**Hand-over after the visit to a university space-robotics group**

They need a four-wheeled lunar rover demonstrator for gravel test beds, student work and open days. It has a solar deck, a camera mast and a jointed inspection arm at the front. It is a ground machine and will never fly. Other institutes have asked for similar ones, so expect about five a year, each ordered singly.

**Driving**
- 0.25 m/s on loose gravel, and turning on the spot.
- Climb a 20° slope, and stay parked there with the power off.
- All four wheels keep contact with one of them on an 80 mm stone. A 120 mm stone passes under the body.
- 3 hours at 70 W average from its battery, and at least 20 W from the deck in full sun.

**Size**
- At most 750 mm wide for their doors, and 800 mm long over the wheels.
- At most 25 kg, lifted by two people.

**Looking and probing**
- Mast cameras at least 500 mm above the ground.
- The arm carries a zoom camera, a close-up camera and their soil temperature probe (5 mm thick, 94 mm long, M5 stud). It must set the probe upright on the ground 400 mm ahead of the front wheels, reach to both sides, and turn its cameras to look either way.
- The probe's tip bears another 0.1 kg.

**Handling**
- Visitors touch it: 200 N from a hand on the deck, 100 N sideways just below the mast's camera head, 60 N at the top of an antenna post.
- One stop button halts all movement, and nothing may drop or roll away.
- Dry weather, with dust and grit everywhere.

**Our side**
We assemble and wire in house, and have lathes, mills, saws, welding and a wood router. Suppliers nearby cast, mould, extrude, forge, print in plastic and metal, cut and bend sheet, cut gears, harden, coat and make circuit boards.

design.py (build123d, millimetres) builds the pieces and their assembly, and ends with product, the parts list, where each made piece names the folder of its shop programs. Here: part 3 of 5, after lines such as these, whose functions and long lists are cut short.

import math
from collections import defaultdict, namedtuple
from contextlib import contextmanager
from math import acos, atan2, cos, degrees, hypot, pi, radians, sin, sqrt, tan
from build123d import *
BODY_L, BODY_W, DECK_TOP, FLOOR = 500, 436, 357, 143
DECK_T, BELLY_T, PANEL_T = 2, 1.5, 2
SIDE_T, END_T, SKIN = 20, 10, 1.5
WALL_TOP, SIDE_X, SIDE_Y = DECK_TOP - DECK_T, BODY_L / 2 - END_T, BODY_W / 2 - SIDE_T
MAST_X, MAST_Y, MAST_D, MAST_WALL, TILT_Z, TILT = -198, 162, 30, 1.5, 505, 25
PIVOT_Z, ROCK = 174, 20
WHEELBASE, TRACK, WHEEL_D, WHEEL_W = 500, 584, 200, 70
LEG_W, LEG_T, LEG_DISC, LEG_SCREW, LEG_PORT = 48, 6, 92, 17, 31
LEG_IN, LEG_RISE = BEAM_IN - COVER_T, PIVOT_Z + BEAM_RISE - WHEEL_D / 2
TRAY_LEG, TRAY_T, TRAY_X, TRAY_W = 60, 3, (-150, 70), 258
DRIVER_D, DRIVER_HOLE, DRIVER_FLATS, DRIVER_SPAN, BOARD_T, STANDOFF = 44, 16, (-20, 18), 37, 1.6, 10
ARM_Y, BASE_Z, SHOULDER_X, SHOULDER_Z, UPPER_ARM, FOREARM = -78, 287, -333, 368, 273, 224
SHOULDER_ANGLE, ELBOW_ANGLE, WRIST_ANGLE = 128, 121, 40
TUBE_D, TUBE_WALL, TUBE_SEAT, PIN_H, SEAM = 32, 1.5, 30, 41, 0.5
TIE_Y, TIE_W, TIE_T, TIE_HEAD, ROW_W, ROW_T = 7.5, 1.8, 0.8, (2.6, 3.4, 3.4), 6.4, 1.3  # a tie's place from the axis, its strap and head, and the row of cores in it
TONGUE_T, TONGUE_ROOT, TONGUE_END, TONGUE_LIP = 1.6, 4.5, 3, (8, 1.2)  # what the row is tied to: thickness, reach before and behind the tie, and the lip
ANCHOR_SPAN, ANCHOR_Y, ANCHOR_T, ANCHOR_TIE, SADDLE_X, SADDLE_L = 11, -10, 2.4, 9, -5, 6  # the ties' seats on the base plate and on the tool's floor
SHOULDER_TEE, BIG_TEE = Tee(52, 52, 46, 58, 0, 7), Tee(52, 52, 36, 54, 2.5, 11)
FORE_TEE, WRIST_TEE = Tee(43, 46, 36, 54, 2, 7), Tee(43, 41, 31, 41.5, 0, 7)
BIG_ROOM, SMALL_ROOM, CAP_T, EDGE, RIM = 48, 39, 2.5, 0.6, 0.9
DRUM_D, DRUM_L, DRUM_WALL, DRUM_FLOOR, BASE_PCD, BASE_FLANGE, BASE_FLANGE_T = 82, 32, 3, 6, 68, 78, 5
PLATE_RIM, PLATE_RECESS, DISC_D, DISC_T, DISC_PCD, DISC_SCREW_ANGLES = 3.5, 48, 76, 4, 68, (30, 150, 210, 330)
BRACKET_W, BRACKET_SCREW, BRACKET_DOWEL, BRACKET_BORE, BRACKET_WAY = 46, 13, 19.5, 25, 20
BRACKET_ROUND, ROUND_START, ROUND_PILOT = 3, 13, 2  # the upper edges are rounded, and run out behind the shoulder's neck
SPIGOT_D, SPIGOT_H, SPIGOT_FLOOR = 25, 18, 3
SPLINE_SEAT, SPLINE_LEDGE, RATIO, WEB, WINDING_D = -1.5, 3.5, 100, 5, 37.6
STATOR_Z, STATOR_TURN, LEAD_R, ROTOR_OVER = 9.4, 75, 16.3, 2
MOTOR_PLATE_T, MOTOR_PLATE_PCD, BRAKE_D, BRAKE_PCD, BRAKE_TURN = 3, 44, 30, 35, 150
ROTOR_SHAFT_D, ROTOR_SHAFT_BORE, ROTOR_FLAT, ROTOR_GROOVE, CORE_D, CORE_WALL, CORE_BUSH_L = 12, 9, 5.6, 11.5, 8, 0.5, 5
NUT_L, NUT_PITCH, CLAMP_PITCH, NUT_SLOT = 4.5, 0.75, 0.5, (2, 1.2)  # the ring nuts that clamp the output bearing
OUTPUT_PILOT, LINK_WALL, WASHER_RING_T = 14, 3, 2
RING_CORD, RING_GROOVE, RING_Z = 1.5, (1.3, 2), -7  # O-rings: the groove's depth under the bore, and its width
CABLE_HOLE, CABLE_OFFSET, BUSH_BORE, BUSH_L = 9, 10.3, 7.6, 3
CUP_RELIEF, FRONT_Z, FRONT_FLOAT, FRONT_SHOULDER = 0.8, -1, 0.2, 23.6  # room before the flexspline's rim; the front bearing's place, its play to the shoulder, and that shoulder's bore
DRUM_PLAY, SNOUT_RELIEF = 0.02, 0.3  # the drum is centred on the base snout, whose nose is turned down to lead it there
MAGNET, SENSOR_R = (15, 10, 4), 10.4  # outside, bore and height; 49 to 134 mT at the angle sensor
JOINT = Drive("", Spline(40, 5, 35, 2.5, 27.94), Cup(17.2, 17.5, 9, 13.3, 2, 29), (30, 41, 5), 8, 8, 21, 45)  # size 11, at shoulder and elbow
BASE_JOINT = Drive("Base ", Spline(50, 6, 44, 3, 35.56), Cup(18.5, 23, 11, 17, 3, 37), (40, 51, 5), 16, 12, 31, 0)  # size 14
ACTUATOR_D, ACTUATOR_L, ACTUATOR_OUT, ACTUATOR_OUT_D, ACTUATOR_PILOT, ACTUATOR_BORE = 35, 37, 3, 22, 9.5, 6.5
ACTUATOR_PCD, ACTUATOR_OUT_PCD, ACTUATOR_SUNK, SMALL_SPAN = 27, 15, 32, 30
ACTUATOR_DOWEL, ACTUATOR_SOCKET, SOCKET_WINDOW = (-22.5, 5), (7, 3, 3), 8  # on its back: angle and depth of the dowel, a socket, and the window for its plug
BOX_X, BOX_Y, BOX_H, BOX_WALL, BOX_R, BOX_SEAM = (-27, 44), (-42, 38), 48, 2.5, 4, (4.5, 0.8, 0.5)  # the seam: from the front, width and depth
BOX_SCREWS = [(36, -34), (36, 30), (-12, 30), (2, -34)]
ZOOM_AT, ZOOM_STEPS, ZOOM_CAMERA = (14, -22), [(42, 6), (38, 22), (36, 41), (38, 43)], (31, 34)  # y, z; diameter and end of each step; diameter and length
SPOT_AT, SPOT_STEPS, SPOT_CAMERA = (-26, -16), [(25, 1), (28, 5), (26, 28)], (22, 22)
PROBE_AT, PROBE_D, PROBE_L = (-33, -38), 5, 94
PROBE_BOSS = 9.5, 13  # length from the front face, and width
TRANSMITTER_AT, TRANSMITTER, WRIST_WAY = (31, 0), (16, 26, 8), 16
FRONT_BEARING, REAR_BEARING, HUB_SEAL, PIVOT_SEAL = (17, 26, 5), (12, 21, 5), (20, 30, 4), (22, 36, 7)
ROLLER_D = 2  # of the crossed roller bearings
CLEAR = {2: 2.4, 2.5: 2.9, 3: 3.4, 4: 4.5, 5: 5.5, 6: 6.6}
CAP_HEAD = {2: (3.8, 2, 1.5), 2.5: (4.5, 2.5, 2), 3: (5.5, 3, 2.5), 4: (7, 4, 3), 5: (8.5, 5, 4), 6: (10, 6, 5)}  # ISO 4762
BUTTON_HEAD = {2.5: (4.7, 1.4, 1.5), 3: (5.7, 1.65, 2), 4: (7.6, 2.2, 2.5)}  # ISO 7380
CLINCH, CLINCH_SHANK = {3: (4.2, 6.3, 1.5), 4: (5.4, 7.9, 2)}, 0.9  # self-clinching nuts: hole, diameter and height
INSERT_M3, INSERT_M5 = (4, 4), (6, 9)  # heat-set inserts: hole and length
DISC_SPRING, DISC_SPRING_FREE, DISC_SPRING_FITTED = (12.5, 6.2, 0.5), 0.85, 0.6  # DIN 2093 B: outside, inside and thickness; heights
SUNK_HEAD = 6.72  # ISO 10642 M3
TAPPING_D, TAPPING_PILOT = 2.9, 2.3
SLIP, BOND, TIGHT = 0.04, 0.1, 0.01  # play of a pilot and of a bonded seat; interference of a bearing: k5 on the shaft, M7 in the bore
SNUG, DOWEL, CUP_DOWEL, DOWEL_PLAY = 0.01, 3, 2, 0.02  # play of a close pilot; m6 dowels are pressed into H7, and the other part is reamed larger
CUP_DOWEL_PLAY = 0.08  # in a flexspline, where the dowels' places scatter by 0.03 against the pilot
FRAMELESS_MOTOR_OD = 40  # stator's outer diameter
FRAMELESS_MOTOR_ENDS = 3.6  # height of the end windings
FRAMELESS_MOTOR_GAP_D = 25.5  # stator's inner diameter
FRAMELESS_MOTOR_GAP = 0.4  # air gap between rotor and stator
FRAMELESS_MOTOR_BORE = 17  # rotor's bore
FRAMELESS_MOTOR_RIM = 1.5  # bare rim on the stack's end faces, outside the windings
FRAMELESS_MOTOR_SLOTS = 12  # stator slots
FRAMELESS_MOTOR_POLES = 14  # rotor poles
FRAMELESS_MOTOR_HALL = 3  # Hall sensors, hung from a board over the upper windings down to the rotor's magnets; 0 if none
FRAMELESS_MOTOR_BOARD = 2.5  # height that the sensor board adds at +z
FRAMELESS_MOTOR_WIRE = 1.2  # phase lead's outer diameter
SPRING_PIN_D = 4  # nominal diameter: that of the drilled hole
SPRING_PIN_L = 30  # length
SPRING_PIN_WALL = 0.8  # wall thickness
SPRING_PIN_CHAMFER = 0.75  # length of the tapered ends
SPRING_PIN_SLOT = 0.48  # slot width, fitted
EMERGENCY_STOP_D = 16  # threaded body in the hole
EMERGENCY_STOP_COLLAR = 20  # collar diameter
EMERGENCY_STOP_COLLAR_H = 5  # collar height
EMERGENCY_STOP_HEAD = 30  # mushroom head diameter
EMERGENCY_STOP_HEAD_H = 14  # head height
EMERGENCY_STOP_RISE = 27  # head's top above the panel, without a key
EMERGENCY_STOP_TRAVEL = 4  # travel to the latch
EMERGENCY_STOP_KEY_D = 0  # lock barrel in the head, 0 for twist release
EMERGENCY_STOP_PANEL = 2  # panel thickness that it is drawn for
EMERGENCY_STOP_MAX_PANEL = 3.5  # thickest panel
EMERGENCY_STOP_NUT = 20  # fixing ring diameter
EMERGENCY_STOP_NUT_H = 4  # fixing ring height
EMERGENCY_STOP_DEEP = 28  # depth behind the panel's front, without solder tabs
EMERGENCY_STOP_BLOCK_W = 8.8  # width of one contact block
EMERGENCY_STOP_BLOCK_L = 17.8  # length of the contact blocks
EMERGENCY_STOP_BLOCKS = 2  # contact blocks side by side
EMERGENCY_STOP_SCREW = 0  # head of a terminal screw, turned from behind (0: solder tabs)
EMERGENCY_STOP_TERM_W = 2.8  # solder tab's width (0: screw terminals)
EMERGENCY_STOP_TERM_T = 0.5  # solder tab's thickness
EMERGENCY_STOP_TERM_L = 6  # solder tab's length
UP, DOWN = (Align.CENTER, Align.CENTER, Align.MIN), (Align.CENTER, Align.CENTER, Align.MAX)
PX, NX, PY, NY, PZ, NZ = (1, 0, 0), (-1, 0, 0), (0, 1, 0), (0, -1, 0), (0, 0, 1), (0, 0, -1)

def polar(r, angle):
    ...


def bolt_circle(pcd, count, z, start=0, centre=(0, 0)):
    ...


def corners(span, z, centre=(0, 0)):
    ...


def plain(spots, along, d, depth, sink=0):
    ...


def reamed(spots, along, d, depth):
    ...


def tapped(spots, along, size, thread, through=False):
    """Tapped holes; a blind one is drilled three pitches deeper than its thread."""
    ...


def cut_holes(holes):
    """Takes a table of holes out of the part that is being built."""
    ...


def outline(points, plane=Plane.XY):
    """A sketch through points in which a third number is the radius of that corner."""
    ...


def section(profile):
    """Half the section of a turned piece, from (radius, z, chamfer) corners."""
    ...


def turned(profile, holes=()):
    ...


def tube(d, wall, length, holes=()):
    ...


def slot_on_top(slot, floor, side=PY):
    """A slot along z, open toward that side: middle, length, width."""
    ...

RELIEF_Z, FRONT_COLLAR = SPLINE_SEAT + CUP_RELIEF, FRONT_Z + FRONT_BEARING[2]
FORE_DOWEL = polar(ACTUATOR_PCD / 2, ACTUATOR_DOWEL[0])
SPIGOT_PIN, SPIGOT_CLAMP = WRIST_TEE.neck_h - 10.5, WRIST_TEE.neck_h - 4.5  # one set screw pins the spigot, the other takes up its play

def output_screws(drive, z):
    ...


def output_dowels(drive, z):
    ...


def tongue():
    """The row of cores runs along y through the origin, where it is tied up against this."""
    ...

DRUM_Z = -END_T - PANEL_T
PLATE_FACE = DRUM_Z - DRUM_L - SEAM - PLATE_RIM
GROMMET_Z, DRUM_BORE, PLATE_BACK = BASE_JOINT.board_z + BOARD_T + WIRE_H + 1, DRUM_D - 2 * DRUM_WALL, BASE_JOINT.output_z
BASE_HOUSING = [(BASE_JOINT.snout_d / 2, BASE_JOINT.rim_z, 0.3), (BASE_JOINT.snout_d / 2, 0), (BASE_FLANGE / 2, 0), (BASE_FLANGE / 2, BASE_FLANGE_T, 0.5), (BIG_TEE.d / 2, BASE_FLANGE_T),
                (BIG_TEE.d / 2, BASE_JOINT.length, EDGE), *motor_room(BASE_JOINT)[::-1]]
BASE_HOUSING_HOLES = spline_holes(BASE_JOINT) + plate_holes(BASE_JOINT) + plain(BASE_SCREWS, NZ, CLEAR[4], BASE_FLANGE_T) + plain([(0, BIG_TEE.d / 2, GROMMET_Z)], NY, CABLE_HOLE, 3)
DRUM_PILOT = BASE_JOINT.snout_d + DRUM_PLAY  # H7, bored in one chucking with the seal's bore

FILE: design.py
BASE_DRUM = [(DRUM_PILOT / 2, DRUM_Z, 0.5), (DRUM_D / 2, DRUM_Z), (DRUM_D / 2, DRUM_Z - DRUM_L, EDGE), (DRUM_BORE / 2, DRUM_Z - DRUM_L, 0.8), (DRUM_BORE / 2, DRUM_Z - DRUM_FLOOR), (DRUM_PILOT / 2, DRUM_Z - DRUM_FLOOR)]
BASE_DRUM_HOLES = tapped(bolt_circle(BASE_PCD, 4, DRUM_Z, 45), NZ, 4, DRUM_FLOOR, True)
PLATE_RING_Z, PLATE_SPIGOT = PLATE_BACK - 2.7, DRUM_BORE / 2 - 0.2


def ring_groove(bore, z):
    """For an O-ring that runs in this bore, cut in a spigot 0.4 smaller; from its upper edge down."""
    rim, floor, half = bore / 2 - 0.2, bore / 2 - RING_GROOVE[0], RING_GROOVE[1] / 2
    return [(rim, z + half), (floor, z + half), (floor, z - half), (rim, z - half)]


BASE_PLATE = [(OUTPUT_PILOT / 2, PLATE_BACK, 0.3), (PLATE_SPIGOT, PLATE_BACK, 0.5), *ring_groove(DRUM_BORE, PLATE_RING_Z), (PLATE_SPIGOT, PLATE_FACE + PLATE_RIM), (DRUM_D / 2, PLATE_FACE + PLATE_RIM, 0.4),
              (DRUM_D / 2, PLATE_FACE, 1), (PLATE_RECESS / 2, PLATE_FACE, 0.4), (PLATE_RECESS / 2, PLATE_BACK - LINK_WALL), (OUTPUT_PILOT / 2, PLATE_BACK - LINK_WALL)]
DISC_SCREWS, BRACKET_DOWELS = [polar(DISC_PCD / 2, a) for a in DISC_SCREW_ANGLES], [(side * BRACKET_DOWEL, side * BRACKET_DOWEL) for side in (-1, 1)]
BASE_PLATE_HOLES = plain(output_screws(BASE_JOINT, PLATE_BACK), NZ, CLEAR[3], LINK_WALL) + reamed(output_dowels(BASE_JOINT, PLATE_BACK), NZ, DOWEL + DOWEL_PLAY, LINK_WALL)
ANCHOR_SCREWS = corners((ANCHOR_SPAN, 0), PLATE_BACK - LINK_WALL, (0, ANCHOR_Y))
ANCHOR_SEAT = Location(Plane((0, 0, PLATE_BACK - LINK_WALL - ANCHOR_TIE), x_dir=NX, z_dir=NY))
BASE_PLATE_HOLES += tapped(ANCHOR_SCREWS, PZ, 2, LINK_WALL, True)
BASE_PLATE_HOLES += tapped([(*p, PLATE_FACE) for p in DISC_SCREWS], PZ, 3, PLATE_BACK - PLATE_FACE, True) + reamed([(*p, PLATE_FACE) for p in BRACKET_DOWELS], PZ, DOWEL + DOWEL_PLAY, 6.5)
DISC_FACE, DISC_PILOT = PLATE_FACE - DISC_T, 1.5
BASE_DISC = [(BRACKET_WAY / 2, PLATE_FACE + DISC_PILOT), ((PLATE_RECESS - SLIP) / 2, PLATE_FACE + DISC_PILOT, 0.4), ((PLATE_RECESS - SLIP) / 2, PLATE_FACE), (DISC_D / 2, PLATE_FACE), (DISC_D / 2, DISC_FACE, 0.5), (BRACKET_WAY / 2, DISC_FACE)]
BRACKET_SCREWS = corners((2 * BRACKET_SCREW, 2 * BRACKET_SCREW), PLATE_FACE + DISC_PILOT)
BASE_DISC_HOLES = plain([(*p, DISC_FACE) for p in DISC_SCREWS], PZ, CLEAR[3], DISC_T) + plain(BRACKET_SCREWS, NZ, CLEAR[4], DISC_T + DISC_PILOT)
BASE_DISC_HOLES += reamed([(*p, DISC_FACE) for p in BRACKET_DOWELS], PZ, DOWEL + DOWEL_PLAY, DISC_T)


def make_base_housing():
    return turned(BASE_HOUSING, BASE_HOUSING_HOLES)


def make_base_drum():
    return turned(BASE_DRUM, BASE_DRUM_HOLES)


def make_base_plate():
    return turned(BASE_PLATE, BASE_PLATE_HOLES)


def make_cable_anchor():
    """Holds the cores to the base plate as they leave the core tube"""
    floor, wide, root = PLATE_BACK - LINK_WALL, 2 * CLEAR[2], ANCHOR_TIE - TONGUE_ROOT
    strut = [(ANCHOR_Y, 0), (ANCHOR_Y + wide / 2, 0), (-ROW_T / 2, root), (-ROW_T / 2, root + 2), (-ROW_T / 2 - TONGUE_T, root + 2), (ANCHOR_Y, ANCHOR_T)]
    with BuildPart() as anchor:
        with BuildSketch(Plane.XY.offset(floor)):
            with Locations((0, ANCHOR_Y)):
                SlotCenterToCenter(ANCHOR_SPAN, wide)
        extrude(amount=-ANCHOR_T)
        extrude(outline([(y, floor - height) for y, height in strut], Plane.YZ), ROW_W / 2, both=True)
        with Locations(ANCHOR_SEAT):
            add(tongue())
        cut_holes(plain(ANCHOR_SCREWS, NZ, CLEAR[2], ANCHOR_T))
    return anchor.part


def make_base_disc():
    return turned(BASE_DISC, BASE_DISC_HOLES)


BRACKET_REACH, BRACKET_TOP = DISC_FACE - SIDE_X - SHOULDER_X, SHOULDER_Z - SHOULDER_TEE.neck_h - BASE_Z
BRACKET_SPIGOT = SHOULDER_TEE.neck_h - TUBE_SEAT - 1
BRACKET_HOLES = plain([(0, 0, BRACKET_TOP + BRACKET_SPIGOT)], NZ, BRACKET_BORE, BRACKET_TOP + BRACKET_SPIGOT + 12)
BRACKET_SIDE_HOLES = plain([(BRACKET_REACH, 0, 0)], NX, BRACKET_WAY, BRACKET_REACH - 6) + tapped([(BRACKET_REACH, y, z) for y, z, _ in BRACKET_SCREWS], NX, 4, 10)
BRACKET_SIDE_HOLES += reamed([(BRACKET_REACH, *p) for p in BRACKET_DOWELS], NX, DOWEL, 8) + plain([(0, TUBE_D / 2, SHOULDER_Z - PIN_H - BASE_Z)], NY, 3.1, 4.5)


def bracket_outline():
    with BuildSketch() as sketch:
        Circle(BRACKET_W / 2)
        Rectangle(BRACKET_REACH, BRACKET_W, align=(Align.MIN, Align.CENTER))
    return sketch.sketch


def make_arm_bracket():
    """Origin where the base axis meets the shoulder's neck."""
    with BuildPart() as bracket:
        extrude(bracket_outline(), BRACKET_TOP, both=True)
        chamfer(bracket.edges().group_by(Axis.Z)[0], 1)
        for side in (-1, 1):
            start, wide = (ROUND_START, side * (BRACKET_W / 2 + ROUND_PILOT), BRACKET_TOP), BRACKET_ROUND + ROUND_PILOT
            with BuildSketch(Plane(start, x_dir=(0, -side, 0), z_dir=(-side, 0, 0))) as cove:
                Rectangle(wide, BRACKET_ROUND, align=(Align.MIN, Align.MAX))
                with Locations((wide, -BRACKET_ROUND)):
                    Circle(BRACKET_ROUND, mode=Mode.SUBTRACT)
            extrude(cove.sketch, BRACKET_REACH, dir=PX, mode=Mode.SUBTRACT)
            revolve(cove.sketch, Axis(start, (0, 0, -side)), 90, mode=Mode.SUBTRACT)
        revolve(section([(0, 0), (TUBE_D / 2, 0), (TUBE_D / 2, BRACKET_TOP + BRACKET_SPIGOT, 0.6), (0, BRACKET_TOP + BRACKET_SPIGOT)]), Axis.Z)
        cut_holes(BRACKET_HOLES + BRACKET_SIDE_HOLES)
    return bracket.part


# ================================================================ Base, shoulder and elbow drives

def snout_profile(drive, tooth=0):
    """Carries the output bearing, and is centred by the circular spline; at the base it centres the drum. tooth: the height of a thread that is yet to be cut."""
    spline, r, nut, seat, end = drive.spline, drive.snout_d / 2, drive.nut_d / 2, (drive.roller[1] + SNUG) / 2, drive.output_z + 0.5
    ledge, relief, shoulder = drive.spline_z - SPLINE_LEDGE, drive.roller_z + 0.3, drive.roller_z + drive.roller[2]
    room, narrowest, pilot = drive.roller[1] / 2 - 1.5, spline.pcd / 2 - spline.screw, (spline.d + SNUG) / 2
    land, nose = DRUM_Z - DRUM_FLOOR - 1, r - SNOUT_RELIEF
    outside = [(pilot, drive.rim_z - 0.3, 0.3), (r, drive.rim_z - 0.3, 0.3)]
    outside += [*ring_groove(drive.bore, RING_Z), (r, end, 0.4)] if drive is JOINT else [(r, land), (nose, land - 1), (nose, end, 0.4)]
    threaded = [(nut, end), *[(nut - tooth, end + tooth)] * bool(tooth), (nut - tooth, relief - 1.5), (nut + 0.1, relief - 1.5), (nut + 0.1, relief)]
    return outside + threaded + [(seat, relief, 0.3), (seat, shoulder), (room, shoulder), (room, ledge), (narrowest, ledge), (narrowest, drive.spline_z), (pilot, drive.spline_z)]


def snout_holes(drive):
    """The spline's screws go in from the output side, along flutes in the wall."""
    spline, ledge = drive.spline, drive.spline_z - SPLINE_LEDGE
    spots = bolt_circle(spline.pcd, 6, ledge)
    return plain(spots, NZ, 2 * spline.screw, ledge - drive.roller_z - drive.roller[2]), plain(spots, PZ, CLEAR[spline.screw], SPLINE_LEDGE)


def snout(drive):
    return turned(snout_profile(drive), sum(snout_holes(drive), []))


def make_snout():
    return snout(JOINT)


def make_base_snout():
    return snout(BASE_JOINT)


def cup_fasteners(drive, z):
    """Six screws and three dowels on one circle."""
    spots = bolt_circle(drive.cup.pcd, 9, z)
    return [p for k, p in enumerate(spots) if k % 3], spots[::3]


def hub_profile(drive):
    """The bearing's inner ring stands 0.3 over its journal, so that the clamp always presses it. The cable's way ends in a flare."""
    cup, face, tube_seat, way = drive.cup, drive.output_z, (CORE_D + 0.05) / 2, CORE_D / 2 - CORE_WALL
    journal, nut, shoulder, relief = (drive.roller[0] + TIGHT) / 2, drive.clamp_d / 2, drive.roller_z + drive.roller[2], drive.roller_z + 0.3
    spigot, pilot, end = (cup.bore - SNUG) / 2, (OUTPUT_PILOT - SLIP) / 2, face - LINK_WALL
    return [(tube_seat, drive.cup_z + 2), (spigot, drive.cup_z + 2, 0.15), (spigot, drive.cup_z), (cup.boss / 2, drive.cup_z), (cup.boss / 2, drive.cup_z - 0.5), (journal + 1.5, drive.cup_z - 0.5, 0.3), (journal + 1.5, shoulder),
            (journal, shoulder), (journal, relief, 0.3), (nut - 0.4, relief), (nut - 0.4, relief - 1.5), (nut, relief - 1.5), (nut, face, 0.4), (pilot, face), (pilot, end, 0.3),
            (way + 2.4, end), (way + 1.2, end + 0.5), (way + 0.4, end + 1.5), (way, end + 3), (way, drive.core_z[0]), (tube_seat, drive.core_z[0])]


def hub_holes(drive):
    screws, dowels = cup_fasteners(drive, drive.cup_z)
    return (tapped(screws, NZ, drive.cup.screw, 6.5) + reamed(dowels, NZ, CUP_DOWEL, 5)
            + tapped(output_screws(drive, drive.output_z), PZ, 3, 6) + reamed(output_dowels(drive, drive.output_z), PZ, DOWEL, 6.2))


def make_output_hub():
    return turned(hub_profile(JOINT), hub_holes(JOINT))


def make_base_output_hub():
    return turned(hub_profile(BASE_JOINT), hub_holes(BASE_JOINT))


def clamp_profile(drive, tooth=0):
    """The ring nut on the bearing's inner ring, which it touches at z = 0."""
    r = drive.roller[0] / 2 + 1.8
    return [(drive.clamp_d / 2 - tooth, 0), (r, 0), (r, -NUT_L, 0.3), (drive.clamp_d / 2 - tooth, -NUT_L)]


def nut_profile(drive):
    """The ring nut on its outer ring."""
    r, bore, nose = drive.nut_d / 2, drive.roller[1] / 2 - 2.5, drive.roller[1] / 2 - 0.2
    return [(bore, 0), (nose, 0), (nose, -1), (r, -1, 0.5), (r, -NUT_L, 0.5), (bore, -NUT_L)]


def slotted_nut(profile):
    with BuildPart() as nut:
        revolve(section(profile), Axis.Z)
        with Locations((0, 0, -NUT_L)):
            for turn in (0, 90):
                Box(2 * max(p[0] for p in profile) + 1, *NUT_SLOT, rotation=(0, 0, turn), align=UP, mode=Mode.SUBTRACT)
    return nut.part


def make_bearing_clamp():
    return slotted_nut(clamp_profile(JOINT))


def make_base_bearing_clamp():
    return slotted_nut(clamp_profile(BASE_JOINT))


def make_bearing_nut():
    return slotted_nut(nut_profile(JOINT))


def make_base_bearing_nut():
    return slotted_nut(nut_profile(BASE_JOINT))


def washer_ring(drive):
    """Its profile and its holes. It also keeps the dowels in."""
    bore, r = (drive.cup.bore + 0.1) / 2, drive.cup.boss / 2
    return [(bore, 0), (r, 0, 0.3), (r, WASHER_RING_T, 0.3), (bore, WASHER_RING_T)], plain(cup_fasteners(drive, 0)[0], PZ, CLEAR[drive.cup.screw], WASHER_RING_T)


def make_washer_ring():
    return turned(*washer_ring(JOINT))


def make_base_washer_ring():
    return turned(*washer_ring(BASE_JOINT))


GENERATOR_Z = FRONT_Z - 0.1  # the shoulder for the wave generator, whose hub keeps the front bearing on

def rotor_shaft_profile(drive):
    """Each bearing's inner ring is pressed up to a collar. The wave generator follows, between a shoulder and a circlip, and the brake's hub is bonded; each is driven by a flat."""
    start, end, rotor, rear = drive.spline_z + 0.3, drive.brake_z + drive.brake_l - 1, STATOR_Z - ROTOR_OVER, drive.brake_z - REAR_BEARING[2]
    generator, front, magnets, journal, hub = ((d + fit) / 2 for d, fit in ((ROTOR_SHAFT_D, TIGHT), (FRONT_BEARING[0], TIGHT), (FRAMELESS_MOTOR_BORE, -0.03), (REAR_BEARING[0], TIGHT), (ROTOR_SHAFT_D, -0.03)))
    rotor_end = rotor + drive.stack + 2 * ROTOR_OVER
    groove = [(generator, start - 1.1), (ROTOR_GROOVE / 2, start - 1.1), (ROTOR_GROOVE / 2, start), (generator, start)]  # DIN 471
    return [(ROTOR_SHAFT_BORE / 2, start - 2.3), (generator, start - 2.3, 0.3), *groove, (generator, GENERATOR_Z), (front, GENERATOR_Z, 0.3), (front, FRONT_COLLAR), (9.7, FRONT_COLLAR), (9.7, rotor),
            (magnets, rotor), (magnets, rotor_end, 0.4), (7.1, rotor_end), (7.1, rear), (journal, rear), (journal, drive.brake_z - 0.2), (hub, drive.brake_z), (hub, end, 0.3), (ROTOR_SHAFT_BORE / 2, end)]


def flat_ends(drive):
    return SPLINE_SEAT, drive.brake_z + 1


def rotor_shaft(drive):
    with BuildPart() as shaft:
        revolve(section(rotor_shaft_profile(drive)), Axis.Z)
        for z, side in zip(flat_ends(drive), (Align.MAX, Align.MIN)):
            with Locations((0, ROTOR_FLAT, z)):
                Box(ROTOR_SHAFT_D, 1, drive.brake_l, align=(Align.CENTER, Align.MIN, side), mode=Mode.SUBTRACT)
    return shaft.part


def make_rotor_shaft():
    return rotor_shaft(JOINT)


def make_base_rotor_shaft():
    return rotor_shaft(BASE_JOINT)


REAR_SEAT = MOTOR_PLATE_T - REAR_BEARING[2]
MOTOR_PLATE = [(9.5, REAR_SEAT - 1), (12.3, REAR_SEAT - 1, 0.3), (12.3, 0), ((BIG_ROOM - SLIP / 2) / 2, 0, 0.4), ((BIG_ROOM - SLIP / 2) / 2, MOTOR_PLATE_T, 0.2),
               ((REAR_BEARING[1] - TIGHT) / 2, MOTOR_PLATE_T, 0.3), ((REAR_BEARING[1] - TIGHT) / 2, REAR_SEAT), (9.5, REAR_SEAT)]
BRAKE_SCREWS, HALL_LEAD = bolt_circle(BRAKE_PCD, 2, MOTOR_PLATE_T, BRAKE_TURN), polar(LEAD_R, STATOR_TURN)
PHASE_LEADS = [polar(LEAD_R, STATOR_TURN + 195 + k * 360 / FRAMELESS_MOTOR_SLOTS) for k in (-1, 0, 1)]
LEAD_HOLES = [polar(LEAD_R + 1.7, degrees(atan2(y, x))) for x, y in PHASE_LEADS + [HALL_LEAD]]  # a plug passes them edgewise
MOTOR_PLATE_HOLES = plain(bolt_circle(MOTOR_PLATE_PCD, 4, MOTOR_PLATE_T, 45), NZ, 2.2, MOTOR_PLATE_T) + plain([(*p, MOTOR_PLATE_T) for p in LEAD_HOLES], NZ, 8, MOTOR_PLATE_T)
MOTOR_PLATE_HOLES += tapped(BRAKE_SCREWS + corners((DRIVER_SPAN, 0), MOTOR_PLATE_T), NZ, 2, MOTOR_PLATE_T, True)
MAGNET_CARRIER = [((CORE_D + 0.03) / 2, -3.5), (6, -3.5), (6, -MAGNET[2] / 2), ((MAGNET[1] - 0.05) / 2, -MAGNET[2] / 2), ((MAGNET[1] - 0.05) / 2, MAGNET[2] / 2),
                  (4.6, MAGNET[2] / 2), (3.8, 1.5), (CORE_D / 2 - CORE_WALL, 0.7), (CORE_D / 2 - CORE_WALL, 0), ((CORE_D + 0.03) / 2, 0)]


def make_motor_plate():
    return turned(MOTOR_PLATE, MOTOR_PLATE_HOLES)


def core_tube(drive):
    return CORE_D, CORE_WALL, drive.core_z[1] - drive.core_z[0]


def make_core_tube():
    return tube(*core_tube(JOINT))


def make_base_core_tube():
    return tube(*core_tube(BASE_JOINT))


def make_magnet_carrier():
    """Sits on the core tube's end, at z = 0, and gives it a flared, insulating mouth."""
    return turned(MAGNET_CARRIER)


def make_circular_spline(drive):
    d, width, pcd, screw_size, pitch_d = drive.spline
    return turned([(0.501 * pitch_d, 0), (d / 2, 0, 0.3), (d / 2, width, 0.3), (0.501 * pitch_d, width)], plain(bolt_circle(pcd, 6, 0), PZ, CLEAR[screw_size], width))


def make_flexspline(drive):
    """The hub's pilot alone centres it. The screws carry the rated torque by friction, and the dowels what goes over it."""
    r, t, low, boss, bore, top = 0.4965 * drive.spline.pitch_d, drive.cup_wall, -drive.cup.length, drive.cup.boss / 2, drive.cup.bore / 2, drive.spline.width
    screws, dowels = cup_fasteners(drive, low)
    return turned([(bore, low), (boss, low), (boss, low + t / 2), (r - 4 * t, low + t / 2), (r - t / 2, low + 4 * t), (r - t / 2, -t), (r, 0), (r, top), (r - 1.5 * t, top), (r - 1.5 * t, low + 4.5 * t),
                   (r - 4.5 * t, low + 1.5 * t), (boss, low + 1.5 * t), (boss, low + 7 * t), (bore, low + 7 * t)], plain(screws, PZ, CLEAR[drive.cup.screw], 7 * t) + plain(dowels, PZ, CUP_DOWEL + CUP_DOWEL_PLAY, 7 * t))


def flatted_hub(profile, start, end):
    """A hub whose bore has a flat, for the rotor shaft."""
    with BuildPart() as hub:
        revolve(section(profile), Axis.Z)
        with Locations((0, ROTOR_FLAT + 0.03, start)):
            Box(ROTOR_SHAFT_D / 2, 0.5, end - start, align=(Align.CENTER, Align.MIN, Align.MIN))
    return hub.part


def make_wave_generator(drive):
    r, top, bore, hub = 0.475 * drive.spline.pitch_d, drive.spline.width - 0.3, ROTOR_SHAFT_D / 2, GENERATOR_Z - drive.spline_z
    return flatted_hub([(bore, 0.3), (r, 0.3, 0.2), (r, top), (r - 1, top), (r - 1, top - 1), (r - 2.6, top - 1), (r - 2.6, top), (bore + 3.5, top), (bore + 3.5, hub), (bore, hub)], 0.3, top)


def make_brake(drive):
    with BuildPart() as brake:
        revolve(section([(8.3, 0), (BRAKE_D / 2, 0), (BRAKE_D / 2, drive.brake_l, 0.5), (8.3, drive.brake_l)]), Axis.Z)
        with BuildSketch():
            SlotCenterToCenter(BRAKE_PCD, 6, rotation=BRAKE_TURN)
            Circle(10, mode=Mode.SUBTRACT)
        extrude(amount=2)
        cut_holes(plain([(x, y, 0) for x, y, _ in BRAKE_SCREWS], PZ, CLEAR[2], 2))
    return brake.part


def make_brake_hub(drive):
    bore, end = ROTOR_SHAFT_D / 2, drive.brake_l - 1
    return flatted_hub([(bore, 0), (7.2, 0), (7.2, 0.6), (8.2, 0.6), (8.2, end), (bore, end)], 1.5, end)


def make_core_bush():
    return tube(ROTOR_SHAFT_BORE + 0.05, (ROTOR_SHAFT_BORE - CORE_D - 0.05) / 2, CORE_BUSH_L)


def make_cable_bush(length):
    return tube(CABLE_HOLE - 0.05, (CABLE_HOLE - 0.05 - BUSH_BORE) / 2, length)


def make_wrist_bush():
    return tube(WRIST_WAY - 0.05, 1.5, WRIST_TEE.neck_h - SPIGOT_H - SMALL_ROOM / 2)


def make_ring_magnet():
    return tube(MAGNET[0], (MAGNET[0] - MAGNET[1]) / 2, MAGNET[2])


# ================================================================ Wrist and tool

ACTUATOR_TAPPED = tapped(bolt_circle(ACTUATOR_PCD, 4, -ACTUATOR_L, 45), PZ, 2.5, 6, True)
ACTUATOR_OUT_TAPPED = tapped(bolt_circle(ACTUATOR_OUT_PCD, 4, ACTUATOR_OUT, 45), NZ, 2.5, 6, True)


def make_actuator():
    """Supply and CAN go in at the socket toward +y, and on from the other."""
    r, out = ACTUATOR_D / 2, ACTUATOR_OUT_D / 2 + 0.05
    with BuildPart() as case:
        revolve(section([(4.1, -ACTUATOR_L), (r, -ACTUATOR_L, 0.5), (r, 0, 0.5), (out, 0), (out, -8), (4.1, -8)]), Axis.Z)
        with Locations(corners((0, ACTUATOR_PCD), -ACTUATOR_L)):
            Box(*ACTUATOR_SOCKET, align=UP, mode=Mode.SUBTRACT)
        cut_holes(ACTUATOR_TAPPED + reamed([(-FORE_DOWEL[0], FORE_DOWEL[1], -ACTUATOR_L)], PZ, DOWEL, ACTUATOR_DOWEL[1] + 1))
    return case.part


def make_actuator_output():
    r, pilot = ACTUATOR_OUT_D / 2, (ACTUATOR_PILOT - SLIP) / 2
    return turned([(ACTUATOR_BORE / 2, -ACTUATOR_L + 1), (4, -ACTUATOR_L + 1), (4, -7.9), (r, -7.9), (r, ACTUATOR_OUT, 0.3), (pilot, ACTUATOR_OUT), (pilot, ACTUATOR_OUT + LINK_WALL, 0.3), (ACTUATOR_BORE / 2, ACTUATOR_OUT + LINK_WALL, 0.5)], ACTUATOR_OUT_TAPPED)


TOOL_SPIGOT = [(ACTUATOR_PILOT / 2, 0, 0.3), ((SPIGOT_D - SLIP) / 2, 0, 0.3), ((SPIGOT_D - SLIP) / 2, SPIGOT_H, 0.5), (10.1, SPIGOT_H), (10.1, SPIGOT_FLOOR), (ACTUATOR_PILOT / 2, SPIGOT_FLOOR)]
TOOL_SPIGOT_HOLES = plain(bolt_circle(ACTUATOR_OUT_PCD, 4, 0, 45), PZ, CLEAR[2.5], SPIGOT_FLOOR) + plain([(0, SPIGOT_D / 2, WRIST_TEE.neck_h - SPIGOT_PIN)], NY, 3.1, 3)
BOX_MID, BOX_SIZE, CASE_BACK = (sum(BOX_X) / 2, sum(BOX_Y) / 2), (BOX_X[1] - BOX_X[0], BOX_Y[1] - BOX_Y[0]), -BOX_WALL - ACTUATOR_L


def make_tool_spigot():
    return turned(TOOL_SPIGOT, TOOL_SPIGOT_HOLES)


def box_plan(inset, z):
    with BuildSketch(Plane.XY.offset(z)) as sketch:
        with Locations(BOX_MID):
            RectangleRounded(BOX_SIZE[0] - 2 * inset, BOX_SIZE[1] - 2 * inset, max(BOX_R - inset, 1))
    return sketch.sketch


def make_tool_box():
    """Origin on the tool axis, in the box's top."""
    with BuildPart() as box:
        extrude(box_plan(0, -BOX_H), BOX_H)
        fillet(box.edges().group_by(Axis.Z)[-1], BOX_R - 1)
        with BuildSketch(Plane.YZ.offset(BOX_X[0] + BOX_SEAM[0])):  # seam of the front cover, which is printed with the box
            with Locations((BOX_MID[1], -BOX_H)):
                Rectangle(BOX_SIZE[1] + 2, 2 * BOX_H + 2)
                RectangleRounded(BOX_SIZE[1] - 2 * BOX_SEAM[2], 2 * (BOX_H - BOX_SEAM[2]), BOX_R - 1 - BOX_SEAM[2], mode=Mode.SUBTRACT)
        extrude(amount=BOX_SEAM[1], mode=Mode.SUBTRACT)
        extrude(box_plan(BOX_WALL, -BOX_H), BOX_H - BOX_WALL, mode=Mode.SUBTRACT)
        with Locations([(*p, BOX_WALL - BOX_H) for p in BOX_SCREWS]):
            Cylinder(4, BOX_H - BOX_WALL - 1, align=UP)
        with Locations((0, 0, -1)):
            Cylinder(ACTUATOR_D / 2 + 2, 6, align=DOWN)  # collar for the actuator
        with Locations((BOX_X[0] + PROBE_BOSS[0], PROBE_AT[0] + PROBE_BOSS[1] / 2, PROBE_AT[1])):
            Box(PROBE_BOSS[0] - 1, PROBE_BOSS[1] + 1.5, PROBE_BOSS[1], align=(Align.MAX, Align.MAX, Align.CENTER))
        cut_holes(plain([(0, 0, -7)], PZ, ACTUATOR_D + 0.3, 7 - BOX_WALL) + plain([(0, 0, 0)], NZ, ACTUATOR_OUT_D + 1, BOX_WALL) + plain([(*p, BOX_WALL - BOX_H) for p in BOX_SCREWS], PZ, TAPPING_PILOT, 9)
                  + plain([(BOX_X[0], *p) for p in (ZOOM_AT, SPOT_AT)], PX, 16.3, BOX_WALL) + plain([(BOX_X[0], *PROBE_AT)], PX, INSERT_M5[0], PROBE_BOSS[0]))
    return box.part


TOOL_ROW = BOX_WALL - BOX_H + TIE_T + 0.3 + TONGUE_T + ROW_T / 2
SADDLE_SEAT = Location(Plane((SADDLE_X, 0, TOOL_ROW), x_dir=NY, z_dir=NZ))


def make_tool_floor():
    with BuildPart() as floor:
        extrude(box_plan(BOX_WALL + 0.3, -BOX_H), BOX_WALL)
        with Locations(bolt_circle(ACTUATOR_PCD, 4, -BOX_H, 45)):
            Cylinder(4, BOX_H + CASE_BACK, align=UP)
        with Locations((SADDLE_X, 0, BOX_WALL - BOX_H)):  # saddle for the cores, with a tunnel for their tie
            high = TOOL_ROW - ROW_T / 2 + BOX_H - BOX_WALL
            Box(SADDLE_L, ROW_W, high, align=UP)
            Box(TIE_W + 0.8, ROW_W, high - TONGUE_T, align=UP, mode=Mode.SUBTRACT)
        cut_holes(plain(bolt_circle(ACTUATOR_PCD, 4, -BOX_H, 45), PZ, CLEAR[2.5], BOX_H) + plain(bolt_circle(ACTUATOR_PCD, 4, -BOX_H, 45), PZ, 5, 3) + plain([(*p, -BOX_H) for p in BOX_SCREWS], PZ, CLEAR[3], BOX_WALL))
    return floor.part


BARREL_STUD = 7  # M16 x 1


def barrel_profile(steps, camera):
    """z from the box's front face forward."""
    seat, end = steps[-1][1] - camera[1] - 2, steps[-1][1]
    outside = []
    for (d, z), (_, start) in zip(steps, [(0, 0)] + steps):
        outside += [(d / 2, start), (d / 2, z, 0.5) if all(later < d for later, until in steps if until > z) else (d / 2, z)]
    return [(5, -BARREL_STUD), (8, -BARREL_STUD, 0.7), (8, -2), (7.3, -2), (7.3, 0), *outside, ((camera[0] + BOND) / 2, end, 1), ((camera[0] + BOND) / 2, seat), (5, seat)]


def make_zoom_barrel():
    return turned(barrel_profile(ZOOM_STEPS, ZOOM_CAMERA))


def make_spot_barrel():
    return turned(barrel_profile(SPOT_STEPS, SPOT_CAMERA))


def make_tool_camera(d, length):
    with BuildPart() as camera:
        with BuildSketch(Plane.XZ):
            with BuildLine():
                Polyline((0, length - 1), (0, 0), (d / 2, 0), (d / 2, length), (d / 2 - 2, length), (d / 2 - 3.5, length - 3))
                TangentArc((0, length - 1), (d / 2 - 3.5, length - 3), tangent=(1, 0))
            make_face()
        revolve(axis=Axis.Z)
    return camera.part


def make_transmitter():
    with BuildPart() as case:
        Box(*TRANSMITTER, align=UP)
        fillet(case.edges().filter_by(Axis.Z), 2)
    return case.part


def make_probe():
    return turned([(0, -7), (2.5, -7, 0.4), (2.5, 0), (3.8, 0), (3.8, 4), (PROBE_D / 2, 5), (PROBE_D / 2, PROBE_L - 12), (3.5, PROBE_L - 12), (3.5, PROBE_L, 0.6), (0, PROBE_L)])


# ================================================================ Standard parts

def key_socket(key, z):
    with BuildSketch(Plane.XY.offset(z)) as sketch:
        RegularPolygon(key / 2, 6, major_radius=False)
    return sketch.sketch


def screw(profile, key, top, deep):
    with BuildPart() as piece:
        revolve(section(profile), Axis.Z)
        extrude(key_socket(key, top), -deep, mode=Mode.SUBTRACT)
    return piece.part


def shank(d, length):
    return [(0, -length), (d / 2, -length, 0.12 * d)]


def make_cap_screw(d, length):
    head, high, key = CAP_HEAD[d]
    return screw([*shank(d, length), (d / 2, 0), (head / 2, 0), (head / 2, high, high / 10), (0, high)], key, high, 0.55 * high)


def make_button_screw(d, length):
    head, high, key = BUTTON_HEAD[d]
    return screw([*shank(d, length), (d / 2, 0), (head / 2, 0), (head / 2, 0.15 * high), (0.44 * head, 0.5 * high), (0.25 * head, high), (0, high)], key, high, 0.6 * high)


def make_sunk_screw(length):
    return screw([*shank(3, length), (1.5, (3 - SUNK_HEAD) / 2), (SUNK_HEAD / 2, 0), (0, 0)], 2, 0, 1.3)


def make_set_screw(length):
    return screw([*shank(3, length), (1.5, 0), (0, 0)], 1.5, 0, 1.5)


def make_tapping_screw():
    return screw([(0, -9.5), (0.3, -9.5), (TAPPING_D / 2, -7.2), (TAPPING_D / 2, 0), (2.75, 0), (2.75, 1.4), (1.8, 2.4), (0, 2.4)], 1.8, 2.4, 1.3)


def make_nut(d, flats, high):
    with BuildPart() as nut:
        extrude(key_socket(flats, 0), high)
        Hole(d / 2)
    return nut.part


def make_standoff(d, flats, high, stud=0):
    with BuildPart() as standoff:
        extrude(key_socket(flats, 0), high)
        if stud:
            Cylinder(d / 2, stud, align=DOWN)
        cut_holes(plain([(0, 0, high)], NZ, d, 2.5 * d) + plain([(0, 0, 0)] * (not stud), PZ, d, 2.5 * d))
    return standoff.part


def make_lock_nut():
    with BuildPart() as nut:
        revolve(section([(10, 0), (11.8, 0), (11.8, 0.5), (16, 0.5, 0.5), (16, 6.5, 1), (10, 6.5)]), Axis.Z)
        with PolarLocations(16, 4):
            Box(4, 4, 14, mode=Mode.SUBTRACT)
    return nut.part


def ring_radius(bearing):
    return bearing[0] / 2 + 0.16 * (bearing[1] - bearing[0])


def make_inner_ring(bearing):
    return turned([(bearing[0] / 2, 0, 0.3), (ring_radius(bearing), 0), (ring_radius(bearing), bearing[2]), (bearing[0] / 2, bearing[2], 0.3)])


def make_outer_ring(bearing):
    """With its shields; a flange lies at z = 0."""
    r, wide, inner, lip = bearing[1] / 2, bearing[2], ring_radius(bearing) + 0.15, bearing[1] / 2 - 0.14 * (bearing[1] - bearing[0])
    flange = [(bearing[3] / 2, 0), (bearing[3] / 2, bearing[4]), (r, bearing[4])] if len(bearing) > 3 else [(r, 0, 0.3)]
    return turned([(inner, 0.3), (lip, 0.3), (lip, 0), *flange, (r, wide, 0.3), (lip, wide), (lip, wide - 0.3), (inner, wide - 0.3)])


def make_lip_seal(seal):
    a, r, wide = seal[0] / 2, (seal[1] + 0.2) / 2, seal[2]  # the rubber coat stands 0.2 over the bore
    return turned([(r - 1, 0), (r, 0, 0.3), (r, wide, 0.3), (a + 0.5, wide), (a + 0.5, wide / 2), (a - 0.1, wide / 4), (a + 0.5, 0.3), (a + 1.6, 0.3), (a + 1.6, wide - 1), (r - 1, wide - 1)])


def make_o_ring(bore):
    with BuildPart() as ring:
        Torus((bore - RING_GROOVE[0]) / 2, RING_CORD / 2)
    return ring.part


def make_dowel(d, length):
    return turned([(0, 0), (d / 2, 0, d / 10), (d / 2, length, d / 10), (0, length)])


def make_stud():
    return turned([(0, 0), (1.5, 0), (1.5, 8, 0.36), (0, 8)])


def make_circlip(groove, wide, thick):
    with BuildPart() as clip:
        with BuildSketch():
            Circle(groove / 2 + wide)
            Circle(groove / 2, mode=Mode.SUBTRACT)
            Rectangle(groove / 5, groove, align=(Align.CENTER, Align.MAX), mode=Mode.SUBTRACT)
        extrude(amount=thick)
    return clip.part


def make_key(key):
    with BuildPart() as piece:
        extrude(slot_on_top((0, *key[1:]), 0), key[2])
    return piece.part


def make_spring_pin_pin():
    with BuildPart() as pin:
        with Locations((0, 0, -SPRING_PIN_L / 2)):
            Cylinder(SPRING_PIN_D / 2, SPRING_PIN_L)
            chamfer(pin.edges().filter_by(GeomType.CIRCLE), SPRING_PIN_CHAMFER, 0.5 * SPRING_PIN_WALL)
            Cylinder(SPRING_PIN_D / 2 - SPRING_PIN_WALL, SPRING_PIN_L, mode=Mode.SUBTRACT)
        with Locations((0, -SPRING_PIN_D / 2, -SPRING_PIN_L / 2)):
            Box(SPRING_PIN_SLOT, SPRING_PIN_D, SPRING_PIN_L, mode=Mode.SUBTRACT)
    return pin.part


def make_insert(d, hole, length):
    return turned([(d / 2, 0), (hole / 2, 0), (hole / 2, -length), (d / 2, -length)])


def make_clinch_nut(d):
    hole, body, high = CLINCH[d]
    return turned([(d / 2, -CLINCH_SHANK), (hole / 2, -CLINCH_SHANK), (hole / 2, 0), (body / 2, 0), (body / 2, high), (d / 2, high)])


def make_nylon_insert_nut():
    with BuildPart() as nut:
        extrude(key_socket(10, 0), 5.2)
        revolve(section([(0, 5.2), (4.7, 5.2), (4.7, 7, 0.7), (0, 7)]), Axis.Z)
        Hole(3)
    return nut.part


def make_disc_spring():
    """Unloaded: it presses where it lies in its neighbour."""
    outer, inner, thick = DISC_SPRING
    return turned([(outer / 2, 0), (outer / 2, thick), (inner / 2, DISC_SPRING_FREE), (inner / 2, DISC_SPRING_FREE - thick)])


def make_frameless_motor_stack(length):
    with BuildPart() as stack:
        with Locations((0, 0, length / 2)):
            Cylinder(FRAMELESS_MOTOR_OD / 2, length)
            Cylinder(FRAMELESS_MOTOR_GAP_D / 2, length, mode=Mode.SUBTRACT)
        with Locations((0, 0, length / 2)):
            with PolarLocations(FRAMELESS_MOTOR_GAP_D / 2, FRAMELESS_MOTOR_SLOTS):
                Box(2.4, 1.2, length, mode=Mode.SUBTRACT)  # slot mouths between the teeth
    return stack.part


def make_frameless_motor_windings(length):
    tall = FRAMELESS_MOTOR_ENDS
    outer, inner = FRAMELESS_MOTOR_OD / 2 - FRAMELESS_MOTOR_RIM, FRAMELESS_MOTOR_GAP_D / 2 + 1.3
    with BuildPart() as windings:
        for z in (-tall / 2, length + tall / 2):
            with Locations((0, 0, z)):
                Cylinder(outer, tall)
                Cylinder(inner, tall, mode=Mode.SUBTRACT)
        ends = windings.edges().filter_by(GeomType.CIRCLE).group_by(Axis.Z)
        chamfer(ends[0] + ends[-1], tall * 0.3)
        for z in (-tall, length + tall):
            with Locations((0, 0, z)):
                with PolarLocations((outer + inner) / 2, FRAMELESS_MOTOR_SLOTS):
                    Box(outer - inner + 2, 0.5 + FRAMELESS_MOTOR_OD / 150, tall * 1.5, mode=Mode.SUBTRACT)  # between the coils
    return windings.part


def make_frameless_motor_rotor(length):
    outer = FRAMELESS_MOTOR_GAP_D / 2 - FRAMELESS_MOTOR_GAP
    with BuildPart() as rotor:
        with Locations((0, 0, length / 2)):
            Cylinder(outer, length + 4)  # the magnets stand 2 mm out at each end
            Cylinder(FRAMELESS_MOTOR_BORE / 2, length + 4, mode=Mode.SUBTRACT)
            with PolarLocations(outer, FRAMELESS_MOTOR_POLES):
                Box((outer - FRAMELESS_MOTOR_BORE / 2) * 1.1, 0.5, length + 4, mode=Mode.SUBTRACT)  # between the magnets
    return rotor.part


def make_stator_leads(length):
    top = length + FRAMELESS_MOTOR_ENDS
    mid = (FRAMELESS_MOTOR_OD / 2 - FRAMELESS_MOTOR_RIM + FRAMELESS_MOTOR_GAP_D / 2 + 1.3) / 2
    with BuildPart() as leads:
        for k in (-1, 0, 1):  # three phases, as far as the motor plate's top
            with Locations(Location((0, 0, 0), (0, 0, 180 + (k + 0.5) * 360 / FRAMELESS_MOTOR_SLOTS)) * Location((mid, 0, top + 3))):
                Cylinder(FRAMELESS_MOTOR_WIRE / 2, 6)
        if FRAMELESS_MOTOR_HALL:
            with BuildPart(mode=Mode.ADD):
                with Locations((0, 0, top + 0.6)):
                    Cylinder(mid + 2, 1.2)
                    Cylinder(FRAMELESS_MOTOR_GAP_D / 2 + 0.4, 1.2, mode=Mode.SUBTRACT)
                    Box(FRAMELESS_MOTOR_OD, FRAMELESS_MOTOR_OD, 9, align=(Align.MAX, Align.CENTER, Align.CENTER), mode=Mode.SUBTRACT)
                for k in (-1, 0, 1):  # the sensors reach down beside the magnets' ends, 120 electrical degrees apart
                    with Locations(Location((0, 0, 0), (0, 0, k * 240 / FRAMELESS_MOTOR_POLES)) * Location((FRAMELESS_MOTOR_GAP_D / 2 + 0.65, 0, length + 0.2))):
                        Box(1, 2.8, top + 0.8 - length, align=(Align.CENTER, Align.CENTER, Align.MIN))
                for k in (-2, -1, 0, 1, 2):
                    with Locations((mid, k * 1.4, top + FRAMELESS_MOTOR_BOARD / 2)):
                        Box(1.2, 1.2, FRAMELESS_MOTOR_BOARD)  # pads of the five thin sensor leads
    return leads.part


def make_roller_outer_ring(bearing):
    """In one piece; the V is the rollers' track."""
    r, p, h, c = bearing[1] / 2, (bearing[0] + bearing[1]) / 4, ROLLER_D * 0.707, bearing[2] / 2
    return turned([(p + 0.25, 0), (r, 0, 0.15), (r, 2 * c, 0.15), (p + 0.25, 2 * c), (p + 0.25, c + h), (p + 0.25 + h, c), (p + 0.25, c - h)])


def make_roller_inner_ring(bearing):
    r, p, h, c = bearing[0] / 2, (bearing[0] + bearing[1]) / 4, ROLLER_D * 0.707, bearing[2] / 2
    return turned([(r, 0, 0.15), (p - 0.25, 0), (p - 0.25, c - h), (p, c - h), (p + h, c), (p, c + h), (p - 0.25, c + h), (p - 0.25, 2 * c), (r, 2 * c, 0.15)])


def make_emergency_stop_body():
    with BuildPart() as body:
        Cylinder(EMERGENCY_STOP_COLLAR / 2, EMERGENCY_STOP_COLLAR_H, align=(Align.CENTER, Align.CENTER, Align.MIN))
        fillet(body.edges().group_by(Axis.Z)[-1], 1.2)
        Cylinder(EMERGENCY_STOP_D / 2, EMERGENCY_STOP_MAX_PANEL + EMERGENCY_STOP_NUT_H + 2, rotation=(180, 0, 0), align=(Align.CENTER, Align.CENTER, Align.MIN))
        with Locations((0, 0, EMERGENCY_STOP_COLLAR_H)):
            Cylinder(0.41 * EMERGENCY_STOP_D + 0.15, 2 * EMERGENCY_STOP_TRAVEL + 2, mode=Mode.SUBTRACT)  # the head's stem slides here
    return body.part


def make_emergency_stop_head():
    with BuildPart() as head:
        with Locations((0, 0, EMERGENCY_STOP_RISE - EMERGENCY_STOP_HEAD_H / 2)):
            Cylinder(EMERGENCY_STOP_HEAD / 2, EMERGENCY_STOP_HEAD_H)
        fillet(head.edges().group_by(Axis.Z)[-1], 0.5 * EMERGENCY_STOP_HEAD_H)
        fillet(head.edges().group_by(Axis.Z)[0], 1.5)
        with Locations((0, 0, EMERGENCY_STOP_COLLAR_H - 0.8)):
            Cylinder(0.41 * EMERGENCY_STOP_D, EMERGENCY_STOP_RISE - EMERGENCY_STOP_COLLAR_H - 2, align=(Align.CENTER, Align.CENTER, Align.MIN))
        if EMERGENCY_STOP_KEY_D:
            with Locations((0, 0, EMERGENCY_STOP_RISE - 1)):
                Cylinder(EMERGENCY_STOP_KEY_D / 2, 5, align=(Align.CENTER, Align.CENTER, Align.MIN))
            with Locations((0, 0, EMERGENCY_STOP_RISE + 4)):
                Box(2, 0.55 * EMERGENCY_STOP_KEY_D, 6, mode=Mode.SUBTRACT)  # keyway
        else:
            with BuildSketch(Plane.XY.offset(EMERGENCY_STOP_RISE)):  # arrows that show the way to turn
                for a in (0, 120, 240):
                    SlotArc(CenterArc((0, 0), 0.19 * EMERGENCY_STOP_HEAD, a, 60), 0.035 * EMERGENCY_STOP_HEAD)
                    with Locations(Location((0.19 * EMERGENCY_STOP_HEAD * math.cos(math.radians(a)), 0.19 * EMERGENCY_STOP_HEAD * math.sin(math.radians(a)), 0), (0, 0, a + 30))):
                        RegularPolygon(0.07 * EMERGENCY_STOP_HEAD, 3)
            extrude(amount=-0.7, mode=Mode.SUBTRACT)
    return head.part


def make_emergency_stop_nut():
    with BuildPart() as nut:
        with Locations((0, 0, -EMERGENCY_STOP_PANEL - EMERGENCY_STOP_NUT_H / 2)):
            Cylinder(EMERGENCY_STOP_NUT / 2, EMERGENCY_STOP_NUT_H)
            with PolarLocations(EMERGENCY_STOP_NUT / 2, 12):
                Cylinder(0.05 * EMERGENCY_STOP_NUT, EMERGENCY_STOP_NUT_H, mode=Mode.SUBTRACT)
            Cylinder(EMERGENCY_STOP_D / 2, EMERGENCY_STOP_NUT_H, mode=Mode.SUBTRACT)
    return nut.part


def make_emergency_stop_contacts():
    top = -EMERGENCY_STOP_MAX_PANEL - EMERGENCY_STOP_NUT_H - 2
    with BuildPart() as contacts:
        with Locations((0, 0, top - 3)):
            Box(EMERGENCY_STOP_COLLAR, EMERGENCY_STOP_COLLAR, 6)  # coupling on the body's end
        fillet(contacts.edges().filter_by(Axis.Z), 2)
        with Locations((0, 0, (top - 6 - EMERGENCY_STOP_DEEP) / 2)):
            with GridLocations(EMERGENCY_STOP_BLOCK_W, 0, EMERGENCY_STOP_BLOCKS, 1):
                Box(EMERGENCY_STOP_BLOCK_W - 0.3, EMERGENCY_STOP_BLOCK_L, EMERGENCY_STOP_DEEP + top - 6)
        if EMERGENCY_STOP_SCREW:
            with GridLocations(EMERGENCY_STOP_BLOCK_W, EMERGENCY_STOP_BLOCK_L, EMERGENCY_STOP_BLOCKS, 2):
                with Locations((0, 0, 8 - EMERGENCY_STOP_DEEP)):
                    Box(4.5, 12, 4.5, mode=Mode.SUBTRACT)  # the wire goes in at the block's end
            with GridLocations(EMERGENCY_STOP_BLOCK_W, EMERGENCY_STOP_BLOCK_L - 10, EMERGENCY_STOP_BLOCKS, 2):
                with Locations((0, 0, -EMERGENCY_STOP_DEEP)):
                    Cylinder(EMERGENCY_STOP_SCREW / 2 + 0.5, 6, mode=Mode.SUBTRACT)
                with Locations((0, 0, 2.2 - EMERGENCY_STOP_DEEP)):
                    Cylinder(EMERGENCY_STOP_SCREW / 2, 2.4)  # terminal screw, sunk
                with Locations((0, 0, 1 - EMERGENCY_STOP_DEEP)):
                    Box(EMERGENCY_STOP_SCREW, 1, 1.6, mode=Mode.SUBTRACT)
        else:
            with Locations((0, 0, -EMERGENCY_STOP_DEEP - EMERGENCY_STOP_TERM_L / 2)):
                with GridLocations(EMERGENCY_STOP_BLOCK_W, EMERGENCY_STOP_BLOCK_L - 1.6 * EMERGENCY_STOP_TERM_W, EMERGENCY_STOP_BLOCKS, 2):
                    Box(EMERGENCY_STOP_TERM_W, EMERGENCY_STOP_TERM_T, EMERGENCY_STOP_TERM_L)
    return contacts.part

# ================================================================ Where each copy goes, in the order of assembly

places, bodies, joins, order, bench = defaultdict(list), defaultdict(list), [], [], [[]]
WORLD, FLIP = Location(), Rot(0, 180, 0)


def point(frame, at):
    return [round(v, 3) for v in (frame * Pos(*at)).position]


def way(frame, along):
    return [round(v, 5) for v in ((frame * Pos(*along)).position - frame.position).normalized()]


def facing(at, along):
    return Location(Plane(at, z_dir=along))


def copy_of(piece, place, body):
    places[piece].append(place)
    bodies[body].append(f"{piece}-{len(places[piece])}")
    return bodies[body][-1]


def step(copies, frame=WORLD, along=PZ, travel=40):
    bench[-1].append({"put": copies, "from": way(frame, along), "travel": travel} if bench[-1] else {"put": copies})


def from_aside(frame, along, travel):
    """What was put last comes round a corner."""
    last = bench[-1][-1]
    length = last.pop("travel")
    last["path"] = [[length * v for v in last.pop("from")], [travel * v for v in way(frame, along)]]


def put(piece, place, body, along=PZ, travel=40, **held):
    """One copy, which comes from its own direction `along`; held names its joins: press=copy."""
    copy = copy_of(piece, place, body)
    step([copy], place, along, travel)
    joins.extend([copy, other, how] for how, other in held.items())
    return copy


def put_all(piece, frame, spots, out, body, travel=25):
    """Screws and the like, with their z along `out`."""
    copies = [copy_of(piece, frame * facing(at, out), body) for at in spots]
    step(copies, frame, out, travel)
    return copies


def press_all(piece, frame, spots, out, body, seat):
    joins.extend([copy, seat, "press"] for copy in put_all(piece, frame, spots, out, body))


def put_bearing(name, place, inner_body, outer_body, along, shaft=None, seat=None, travel=12):
    rings = copy_of(name + " inner ring", place, inner_body), copy_of(name + " outer ring", place, outer_body)
    step(list(rings), place, along, travel)
    joins.extend([ring, other, "press"] for ring, other in zip(rings, (shaft, seat)) if other)
    return rings


def put_tie(seat, holder, body):
    """Drawn round the cores and what holds them."""
    tie = copy_of("Cable tie", seat, body)
    bench[-1].append({"put": [tie], "in_place": "tied"})
    joins.append([tie, holder, "tie"])


@contextmanager
def group(name, frame, along, travel):
    """Built aside, then put in as one."""
    bench.append([])
    yield
    order.append({"group": name, "steps": bench.pop()})
    step(["@" + name], frame, along, travel)


def at_z(spots, z):
    return [(p[0], p[1], z) for p in spots]


SIDES = {"left": Location(Plane((0, 0, 0), x_dir=PX, z_dir=NY)), "right": Location(Plane((0, 0, 0), x_dir=NX, z_dir=PY))}
PIVOTS = {side: frame * Pos(0, PIVOT_Z) for side, frame in SIDES.items()}
IDLERS = {end: Location(Plane((0, 0, PIVOT_Z), x_dir=(0, x, 0), z_dir=(x, 0, 0))) for end, x in (("front", -1), ("rear", 1))}
FRONT, REAR = Location(Plane((-SIDE_X, 0, 0), x_dir=NY, z_dir=NX)), Location(Plane((SIDE_X, 0, 0), x_dir=PY, z_dir=PX))
AXLES = {f"{side} {end} wheel": (side, Pos(x * WHEELBASE / 2, 0, WHEEL_D / 2) * SIDES[side] * Pos(0, 0, LEG_IN + LEG_T)) for side in SIDES for end, x in (("front", -1), ("rear", 1))}
TRAY, DECK, HEAD, DIFFERENTIAL = Pos(0, 0, FLOOR + TRAY_LEG), Pos(0, 0, DECK_TOP), Pos(MAST_X, MAST_Y, TILT_Z), Pos(0, 0, PIVOT_Z)
PANEL = REAR * Pos(0, 0, END_T + PANEL_T)


def arm_frame(centre, y, angle, z_dir=NY):
    """On a cross axis of the arm, with its own y along that angle."""
    x, z = polar(1, angle)
    return Location(Plane((centre[0], y, centre[1]), x_dir=Vector(x, 0, z).cross(Vector(z_dir)), z_dir=z_dir))


def along_link(centre, y, angle):
    x, z = polar(1, angle)
    return Location(Plane((centre[0], y, centre[1]), x_dir=(z, 0, -x), z_dir=(x, 0, z)))


FORE_ANGLE, TOOL_ANGLE = SHOULDER_ANGLE + ELBOW_ANGLE, SHOULDER_ANGLE + ELBOW_ANGLE + WRIST_ANGLE
SHOULDER_AT = SHOULDER_X, SHOULDER_Z
ELBOW_AT = tuple(a + b for a, b in zip(SHOULDER_AT, polar(UPPER_ARM, SHOULDER_ANGLE)))
WRIST_AT = tuple(a + b for a, b in zip(ELBOW_AT, polar(FOREARM, FORE_ANGLE)))
JOINT_Y, WRIST_Y = ARM_Y + BIG_TEE.length / 2, ARM_Y - FORE_TEE.length / 2
BASE = Location(Plane((-SIDE_X, ARM_Y, BASE_Z), x_dir=PY, z_dir=PX))
SHOULDER, SHOULDER_OUT = arm_frame(SHOULDER_AT, JOINT_Y, 270), arm_frame(SHOULDER_AT, JOINT_Y, SHOULDER_ANGLE)
ELBOW, ELBOW_OUT = arm_frame(ELBOW_AT, JOINT_Y, FORE_ANGLE), arm_frame(ELBOW_AT, JOINT_Y, SHOULDER_ANGLE + 180)

SHOULDER_LINK, ELBOW_LINK = (frame * Pos(0, 0, -SEAM) * FLIP for frame in (SHOULDER_OUT, ELBOW_OUT))
FORE_END, WRIST_END = arm_frame(WRIST_AT, WRIST_Y, FORE_ANGLE + 180, PY), arm_frame(WRIST_AT, WRIST_Y - SEAM, TOOL_ANGLE)
TOOL = along_link(WRIST_AT, WRIST_Y - SEAM - WRIST_TEE.length / 2, TOOL_ANGLE + 180) * Pos(0, 0, -WRIST_TEE.neck_h - SEAM)
